We build soft starters and drives for 400 V motors, and each has one power module that must be kept cool by a fan.
We need a forced-air heat sink that takes the module on one side and has its other side in our air duct.

1. Volume and price: 5,000 a year, at 45 euros each or less, ready to fit.
2. Duty: the module gives off 300 W continuously, with inlet air up to 40 °C. The seat under it may run at most 40 K above the inlet air.
3. Air: our fan delivers 160 m³/h against 75 Pa. We will make the duct to close round whatever you put in it.
4. Room: 165 mm wide, 260 mm along the air and 90 mm high.
5. Mass: 3.2 kg at most, as one fitter holds it in place while driving the screws.
6. Module: base plate 94 × 34 mm, long side along the air. Two M5 screws sit on its long centre line, 80 ±0.2 mm apart. They enter 8 mm, are tightened to 5 N m and need 1.5 diameters of thread. The seat must be flat to 0.05 mm in 100 mm, with Rz 10 µm at most.
7. Other screws, measured from the module's centre and seen from the module side, x to the right and y up the page, along the air:
   - chassis, M5, driven from the module side: x ±69, y 64 and −79;
   - terminal bracket, M5, entering 8 mm: (7, 97.5) and (−59, 97.5);
   - thermal switch, M3, entering 5 mm: (50, ±12);
   - fan bracket, M3, entering 5 mm: (±57.5, −112.5).
   These also need 1.5 diameters of thread.
8. Earthing: through the chassis screws, with no separate lead.
9. Service: workshop air is dusty. Fitters must be able to blow the sink clean from its ends without taking it apart.

---

## Where the 40 K goes

The module puts 300 W into a patch of 94 × 34 mm. That heat has to spread through the plate, enter the fins and pass to the air. The air itself warms by about 6 K on the way: 300 W / (0.044 m³/s × 1.18 kg/m³ × 1,005 J/kg K). The sink therefore needs a large fin area, but the fan allows only 75 Pa. Area and pressure loss pull against each other, and they settle the fins.

The mechanical loads are small. The module screws matter most: 5 N m on M5 gives about 5 kN of preload, or 8 kN if the threads are greasy.

## One piece, or plate and fins apart

The simplest sink is a single extrusion. An ordinary die stands channels about eight times as deep as they are wide. At the full 90 mm height, with a 14.5 mm plate, the channels are 75.5 mm deep and so 9.4 mm wide. Twelve fins 2 mm thick then fit between the chassis screws. Even at 260 mm long they give 12 × 2 × 75.5 × 260 = 0.47 m². By the sums below, that runs about 9 K hotter than the layout I choose, at about 42 K. It misses the limit.

Milling deep channels from solid gives the area, but a block of 150 × 235 × 81 mm weighs 7.7 kg and about 5 kg of it becomes chips. That does not suit a 45 euro part.

I make the fins separately from sheet and set them in grooves in an extruded plate. The channels can then be 66.5 mm deep and 3.7 mm wide, a ratio of 18 to 1.

## Twenty-seven fins, and why not more

The fins are 1.2 mm thick at 4.9 mm pitch. The pack is 26 × 4.9 + 1.2 = 128.6 mm wide, which keeps it inside the chassis screws. The fin faces give 27 × 2 × 66.5 × 235 = 0.84 m².

The 26 channels have 26 × 3.7 × 66.5 = 6,400 mm² of opening, so the air runs at about 7 m/s. One velocity head is 29 Pa. Wall friction takes about one head and the two ends about another, so the loss is near 60 Pa. Gaps of 2.5 mm would fit 34 channels, but the air would run at 7.9 m/s and the same sum gives about 110 Pa. The fan cannot do that.

With a film coefficient of about 40 W/m² K, the fins work at 0.71 of their ideal. The step from fin to air is then 300 / (40 × 0.84 × 0.71) = 13 K. Using the full height allowance would make the fins 9 mm deeper for only about 5% more heat, so I stop at 66.5 mm.

The channels are straight and open at both ends, so an air line can clear them. Pins or staggered fins would trap dust.

## Fin metal

The fins are aluminium 1050-H14. It conducts at about 225 W/m K and is softer than the plate, which the joint needs. Copper is ruled out by mass: the same 27 fins would weigh 4.7 kg.

## A plate as thick as its screws need

The plate is extruded 6063-T6, which holds a thread well and still conducts at about 200 W/m K. Its thickness comes from the blind M5 holes:

- A screw entering 8 mm passes a 0.5 mm countersink and engages 7.5 mm, which is 1.5 diameters.
- Full thread runs to 9 mm and the flat-bottomed drill to 11.7 mm.
- 0.8 mm of metal stays between the hole and the fin grooves.
- The grooves are 2 mm deep.

That adds up to 14.5 mm. The thread has about 95 mm² in shear, and at 150 MPa it strips near 14 kN, against 8 kN at most. A 20 mm plate would spread heat better but adds 0.52 kg, which takes the sink to 3.27 kg, over the limit.

The length is 235 mm, which leaves 3.5 mm of plate beyond the fan bracket's holes with the module in the middle. The width is 150 mm, with 3.5 mm outside the chassis holes. Those four holes stand in ledges beyond the fin pack, so they can go right through. They pass the raised metal beside the end fins by 0.35 mm.

## Closing 27 joints in one pass

Glue would conduct well enough in so thin a layer, but it means filling 27 grooves and waiting for a cure. I crimp the fins instead, which needs no added material and closes every groove at once.

Each groove is extruded 1.4 mm wide between its ribs, so a 1.2 mm fin drops in with 0.2 mm of play. Each land between grooves carries a ridge 0.8 mm high, whose flanks form a funnel 3.9 mm wide that leads the fin in. Wheels 3 mm wide run along the lands, 0.35 mm clear of each fin, and roll the ridges down. The lands spread and press two ribs per wall, 0.15 mm high, into the softer fins.

The areas balance. A ridge has 1.68 mm² of section; 0.70 mm² fills the air in a groove and 0.98 mm² stays as two lips 0.6 mm high. With the widest groove and thinnest strip the air grows to about 1.1 mm², and a wheel moves 1.3 mm². The two end wheels run on flat over the ledges, so the metal there can only go towards the end fins.

## What the processes ask

- **Plate:** one constant section, extruded with its grooves and with spare metal on the face, then sawn. Both ends are milled before the fins go in, so no cutter meets a fin there.
- **Fins:** 135,000 a year justify a die that parts them from slit coil, one a stroke. The outline is plain, with 3 mm radii at the two free corners.
- **Finish:** bare metal. A coat would add cost and insulate the chassis screws' contact.

There are no bought parts. The module, screws, grease, fan and duct are the customer's.

## Seat last

1. Lay the plate grooves up and drop 27 fins through a comb, between end stops.
2. Roll all the lands in one pass.
3. Straighten the plate, since rolling can bow it.
4. Mill the face, then drill and tap all twelve holes in the same set-up.
5. Deburr, wash, inspect and pack with the fin tips protected.

Milling the face last takes the remaining bow out of the seat.

## Check against the brief

- **Price:** not costed. Quotes for plate, fins, crimping and machining must be added up against the 45 euros before release. The single crimping pass, little waste and the bare finish serve it.
- **Seat temperature:** to be tested. My estimate is 33 K above inlet air; about half is spreading in the plate, which a hand sum does not settle.
- **Air:** to be tested; about 60 Pa estimated against 75 Pa.
- **Room:** met, at 150 × 235 × 81 mm in 165 × 260 × 90 mm.
- **Mass:** met, at 2.75 kg against 3.2 kg: about 1.35 kg of plate and 1.4 kg of fins.
- **Module screws:** thread met, at 1.5 diameters. The holes' 0.2 mm position tolerance keeps the spacing within ±0.2 mm.
- **Seat flatness and finish:** to be tested on first pieces; the tolerances ask for 0.05 mm and Ra 1.6 µm on the milled face. That Ra does not by itself keep Rz within 10 µm, so the Rz limit must be added to them.
- **Other screws:** met, all at the places given. M3 screws engage 4.5 mm, also 1.5 diameters.
- **Earthing:** bare metal throughout; the contact resistance is to be tested.
- **Cleaning:** met, with straight 3.7 mm channels open at both ends.

Three weak spots remain. The crimp rests on sums of areas, so first samples need a cut section and a pull test. The fins bend easily: 70 N spread along an end fin's tip gives 70 × 65.9 / 56.4 = 82 MPa at the lip, close to the metal's 85 MPa minimum yield, and a free corner takes much less. The sink must be lifted by its plate. Last, only 0.8 mm of metal lies under the blind M5 holes, so drill depth must be watched.

design.py (build123d, millimetres) builds the pieces and their assembly, and ends with product, the parts list, where each made piece names the folder of its shop programs. Its other words: joins: how the copies of a body hold; order: each copy with the way it comes from, and how far; set: formed after fitting; yearly: how many are made in a year; spec: the ratings, loads, sizes and flows of such a product; tools: tool points with their payload; tolerances: datums, sizes and fits that matter, by piece.

FILE: design.py
"""Inserted-fin heat sink: sheet fins crimped in the ribbed grooves of an extruded base."""
from collections import namedtuple
from math import radians, tan

from build123d import *


# Base
WIDTH = 150
LENGTH = 235
THICK = 14.5
EDGE_BREAK = 0.4

# Fins
FIN_COUNT = 27
FIN_PITCH = 4.9
FIN_THICK = 1.2
FIN_HEIGHT = 66.5  # from the ledges' underside to the tips
TIP_RADIUS = 3

# Joint: each land is extruded with a ridge, whose flanks lead the fins in. Wheels roll the ridges
# down to the ledges' level, so that the lands spread and press their ribs into the softer fins.
# A wheel moves 1.3 mm2; a groove takes 0.7, or 1.1 at its widest; the rest rises as two lips.
GROOVE_WIDTH = 1.4  # +-0.15 between the ribs as extruded
GROOVE_DEPTH = 2  # from the ledges' underside
RIB_COUNT = 2  # on each wall
RIB_PITCH = 0.8
RIB_HEIGHT = 0.15
RIDGE_HEIGHT = 0.8
RIDGE_CREST = 1
RIDGE_ANGLE = 45  # outer flank of the two end ridges
WHEEL_WIDTH = 3  # runs 0.35 clear of each fin
LIP_HEIGHT = 0.6  # also the crown of the wheel

# Tapped holes, ISO 261 coarse
# A blind hole has full thread to its depth; the lead of a short-lead tap goes beyond that.
Thread = namedtuple("Thread", "d pitch drill mouth depth lead drill_depth")
M5 = Thread(d=5, pitch=0.8, drill=4.2, mouth=6, depth=9, lead=1.5, drill_depth=11.7)  # flat floor
M3 = Thread(d=3, pitch=0.5, drill=2.5, mouth=4, depth=6, lead=1, drill_depth=8)
M3_POINT = 140
COUNTERSINK = 90
MODULE_PITCH = 80  # for a 93 x 20 or 94 x 34 power module, whose screws enter 8 deep
SWITCH_PITCH = 24  # seat for a half-inch disc thermostat
SWITCH_X = 50
TERMINAL_XS = (7, -59)
TERMINAL_Y = 97.5
BRACKET_PITCH = 115
BRACKET_Y = -112.5
LEDGE_PITCH = 138
LEDGE_YS = (64, -79)

SIDES = (1, -1)
MODULE_HOLES = [(0, side * MODULE_PITCH / 2) for side in SIDES]
TERMINAL_HOLES = [(x, TERMINAL_Y) for x in TERMINAL_XS]
SWITCH_HOLES = [(SWITCH_X, side * SWITCH_PITCH / 2) for side in SIDES]
BRACKET_HOLES = [(side * BRACKET_PITCH / 2, BRACKET_Y) for side in SIDES]
THROUGH_M5 = [(side * LEDGE_PITCH / 2, y) for side in SIDES for y in LEDGE_YS]
BLIND_M5 = TERMINAL_HOLES + MODULE_HOLES
BLIND_M3 = SWITCH_HOLES + BRACKET_HOLES

HEIGHT = FIN_HEIGHT + THICK
FIELD_WIDTH = FIN_COUNT * FIN_PITCH
M3_TIP = M3.drill / 2 / tan(radians(M3_POINT / 2))
UPWARD = (Align.CENTER, Align.MIN)
DOWNWARD = (Align.CENTER, Align.MAX)


def ribbed_section(mouth, clear, floor):
    """A slot with the ledges' underside on y = 0: its mouth's points, then ribs, then the floor."""
    ribs = [(clear / 2 + k % 2 * RIB_HEIGHT, (k + 1) * RIB_PITCH / 2) for k in range(2 * RIB_COUNT)]
    with BuildSketch() as slot:
        Polygon((0, mouth[0][1]), *mouth, *ribs, (floor / 2, GROOVE_DEPTH), (0, GROOVE_DEPTH), align=None)
        mirror(about=Plane.YZ)
    return slot.sketch


def groove_section():
    """A groove as extruded, with the funnel between two ridges."""
    funnel = [((FIN_PITCH - RIDGE_CREST) / 2, -RIDGE_HEIGHT), (GROOVE_WIDTH / 2 + RIB_HEIGHT, 0)]
    return ribbed_section(funnel, GROOVE_WIDTH, GROOVE_WIDTH)


def root_section():
    """A fin's root as swaged: it bears the print of the ribs and keeps its mean thickness."""
    neck = [(FIN_THICK / 2, -LIP_HEIGHT), (FIN_THICK / 2, 0)]
    return ribbed_section(neck, FIN_THICK - RIB_HEIGHT, FIN_THICK)


def extruded_section(thick=THICK):
    """The base's section before swaging: ridged lands and open grooves."""
    with BuildSketch() as section:
        Rectangle(WIDTH, thick, align=UPWARD)
        Trapezoid(FIELD_WIDTH + 2 * RIDGE_HEIGHT, RIDGE_HEIGHT, RIDGE_ANGLE, rotation=180, align=UPWARD)
        with GridLocations(FIN_PITCH, 0, FIN_COUNT, 1):
            add(groove_section(), mode=Mode.SUBTRACT)
    return section.sketch


def furrow_section():
    """The track of one swaging wheel."""
    with BuildSketch() as furrow:
        with BuildLine():
            arc = ThreePointArc((WHEEL_WIDTH / 2, -LIP_HEIGHT), (0, 0), (-WHEEL_WIDTH / 2, -LIP_HEIGHT))
            Line(arc @ 1, arc @ 0)
        make_face()
    return furrow.sketch


def swaged_section():
    """The base's section with the lands furrowed and closed on the roots."""
    with BuildSketch() as section:
        Rectangle(WIDTH, THICK, align=UPWARD)
        # The end wheels run on flat over the ledges, so that their metal can only go to the end fins
        Rectangle(FIELD_WIDTH, LIP_HEIGHT, align=DOWNWARD)
        with GridLocations(FIN_PITCH, 0, FIN_COUNT + 1, 1):
            add(furrow_section(), mode=Mode.SUBTRACT)
        with GridLocations(FIN_PITCH, 0, FIN_COUNT, 1):
            add(root_section(), mode=Mode.SUBTRACT)
    return section.sketch


def make_base(swaged=True):
    """Origin in the middle, level with the ledges' underside; the grooves run along y."""
    with BuildPart() as base:
        with BuildSketch(Plane.XZ):
            add(swaged_section() if swaged else extruded_section())
        extrude(amount=LENGTH / 2, both=True)
        chamfer(base.edges().group_by(Axis.Z)[-1], EDGE_BREAK)
        with Locations(Plane.XY.offset(THICK)):
            with Locations(THROUGH_M5):
                CounterSinkHole(M5.d / 2, M5.mouth / 2, counter_sink_angle=COUNTERSINK)
            for thread, places in ((M5, BLIND_M5), (M3, BLIND_M3)):
                with Locations(places):
                    CounterSinkHole(thread.d / 2, thread.mouth / 2, thread.depth, COUNTERSINK)
                    Hole(thread.drill / 2, thread.drill_depth)
            with Locations(BLIND_M3), Locations((0, 0, -M3.drill_depth)):
                Cone(0, M3.drill / 2, M3_TIP, align=(Align.CENTER, *DOWNWARD), mode=Mode.SUBTRACT)
    return base.part


def make_fin(swaged=True):
    """Origin in the middle, level with the ledges' underside."""
    with BuildPart() as fin:
        with BuildSketch(Plane.XZ):
            Rectangle(FIN_THICK, FIN_HEIGHT, align=DOWNWARD)
            if swaged:
                add(root_section())
            else:
                Rectangle(FIN_THICK, GROOVE_DEPTH, align=UPWARD)
        extrude(amount=LENGTH / 2, both=True)
        fillet(fin.edges().filter_by(Axis.X).group_by(Axis.Z)[0], TIP_RADIUS)
    return fin.part


if __name__ == "__main__":
    base, fin = make_base(), make_fin()
    underside = Location((0, 0, FIN_HEIGHT))
    grooves = [underside * place for place in GridLocations(FIN_PITCH, 0, FIN_COUNT, 1)]
    assembly = Compound(children=[
        underside * base,  # Base-1
        *[place * fin for place in grooves],  # Fin
    ])

FINS = [f"Fin-{i + 1}" for i in range(FIN_COUNT)]
product = {
    "name": "Inserted-fin aluminium heat sink",
    "yearly": 5000,
    "pieces": {
        # Its ends are milled before the fins go in, its face and holes after swaging and straightening
        "Base": {"folder": "base", "material": "aluminium 6063-T6", "finish": "aluminium", "set": True},
        "Fin": {"folder": "fin", "material": "aluminium 1050-H14", "finish": "aluminium", "set": True},
    },
    "joins": [["Base-1", name, "crimp"] for name in FINS],
    # Built the other way up: the fins drop through a comb into the grooves and one pass swages all
    "order": [{"put": ["Base-1"]}, {"put": FINS, "from": [0, 0, -1], "travel": 20}],
    "tolerances": {"Base": {
        "general": "ISO 2768-mK",
        # The face and the two holes of one ledge, which locate the sink and are cut in one set-up
        "datums": [[0, 0, THICK], *[[-LEDGE_PITCH / 2, y, THICK / 2] for y in LEDGE_YS]],
        "features": [{"at": [0, 0, THICK], "place": 0.05, "ra": 1.6},
                     *[{"at": [x, y, THICK - M5.depth / 2], "position": 0.2} for x, y in MODULE_HOLES]],
    }},
    "spec": {
        "size": [WIDTH, LENGTH, HEIGHT],
        "grams": 2750,
        "watts_lost": 300,  # the loss of the buyer's module, not of the sink
        "cooling": "AF",  # 160 m3/h at 60 Pa, from the buyer's fan and duct
        "mates": [["Base-1", "sink 34"], ["Base-1", "sink 20"], ["Base-1", "M5"], ["Base-1", "M3"]],
        "swap": {"pull": [0, 0, 1], "grip": "Base-1", "live": False, "tools": True},
    },
}
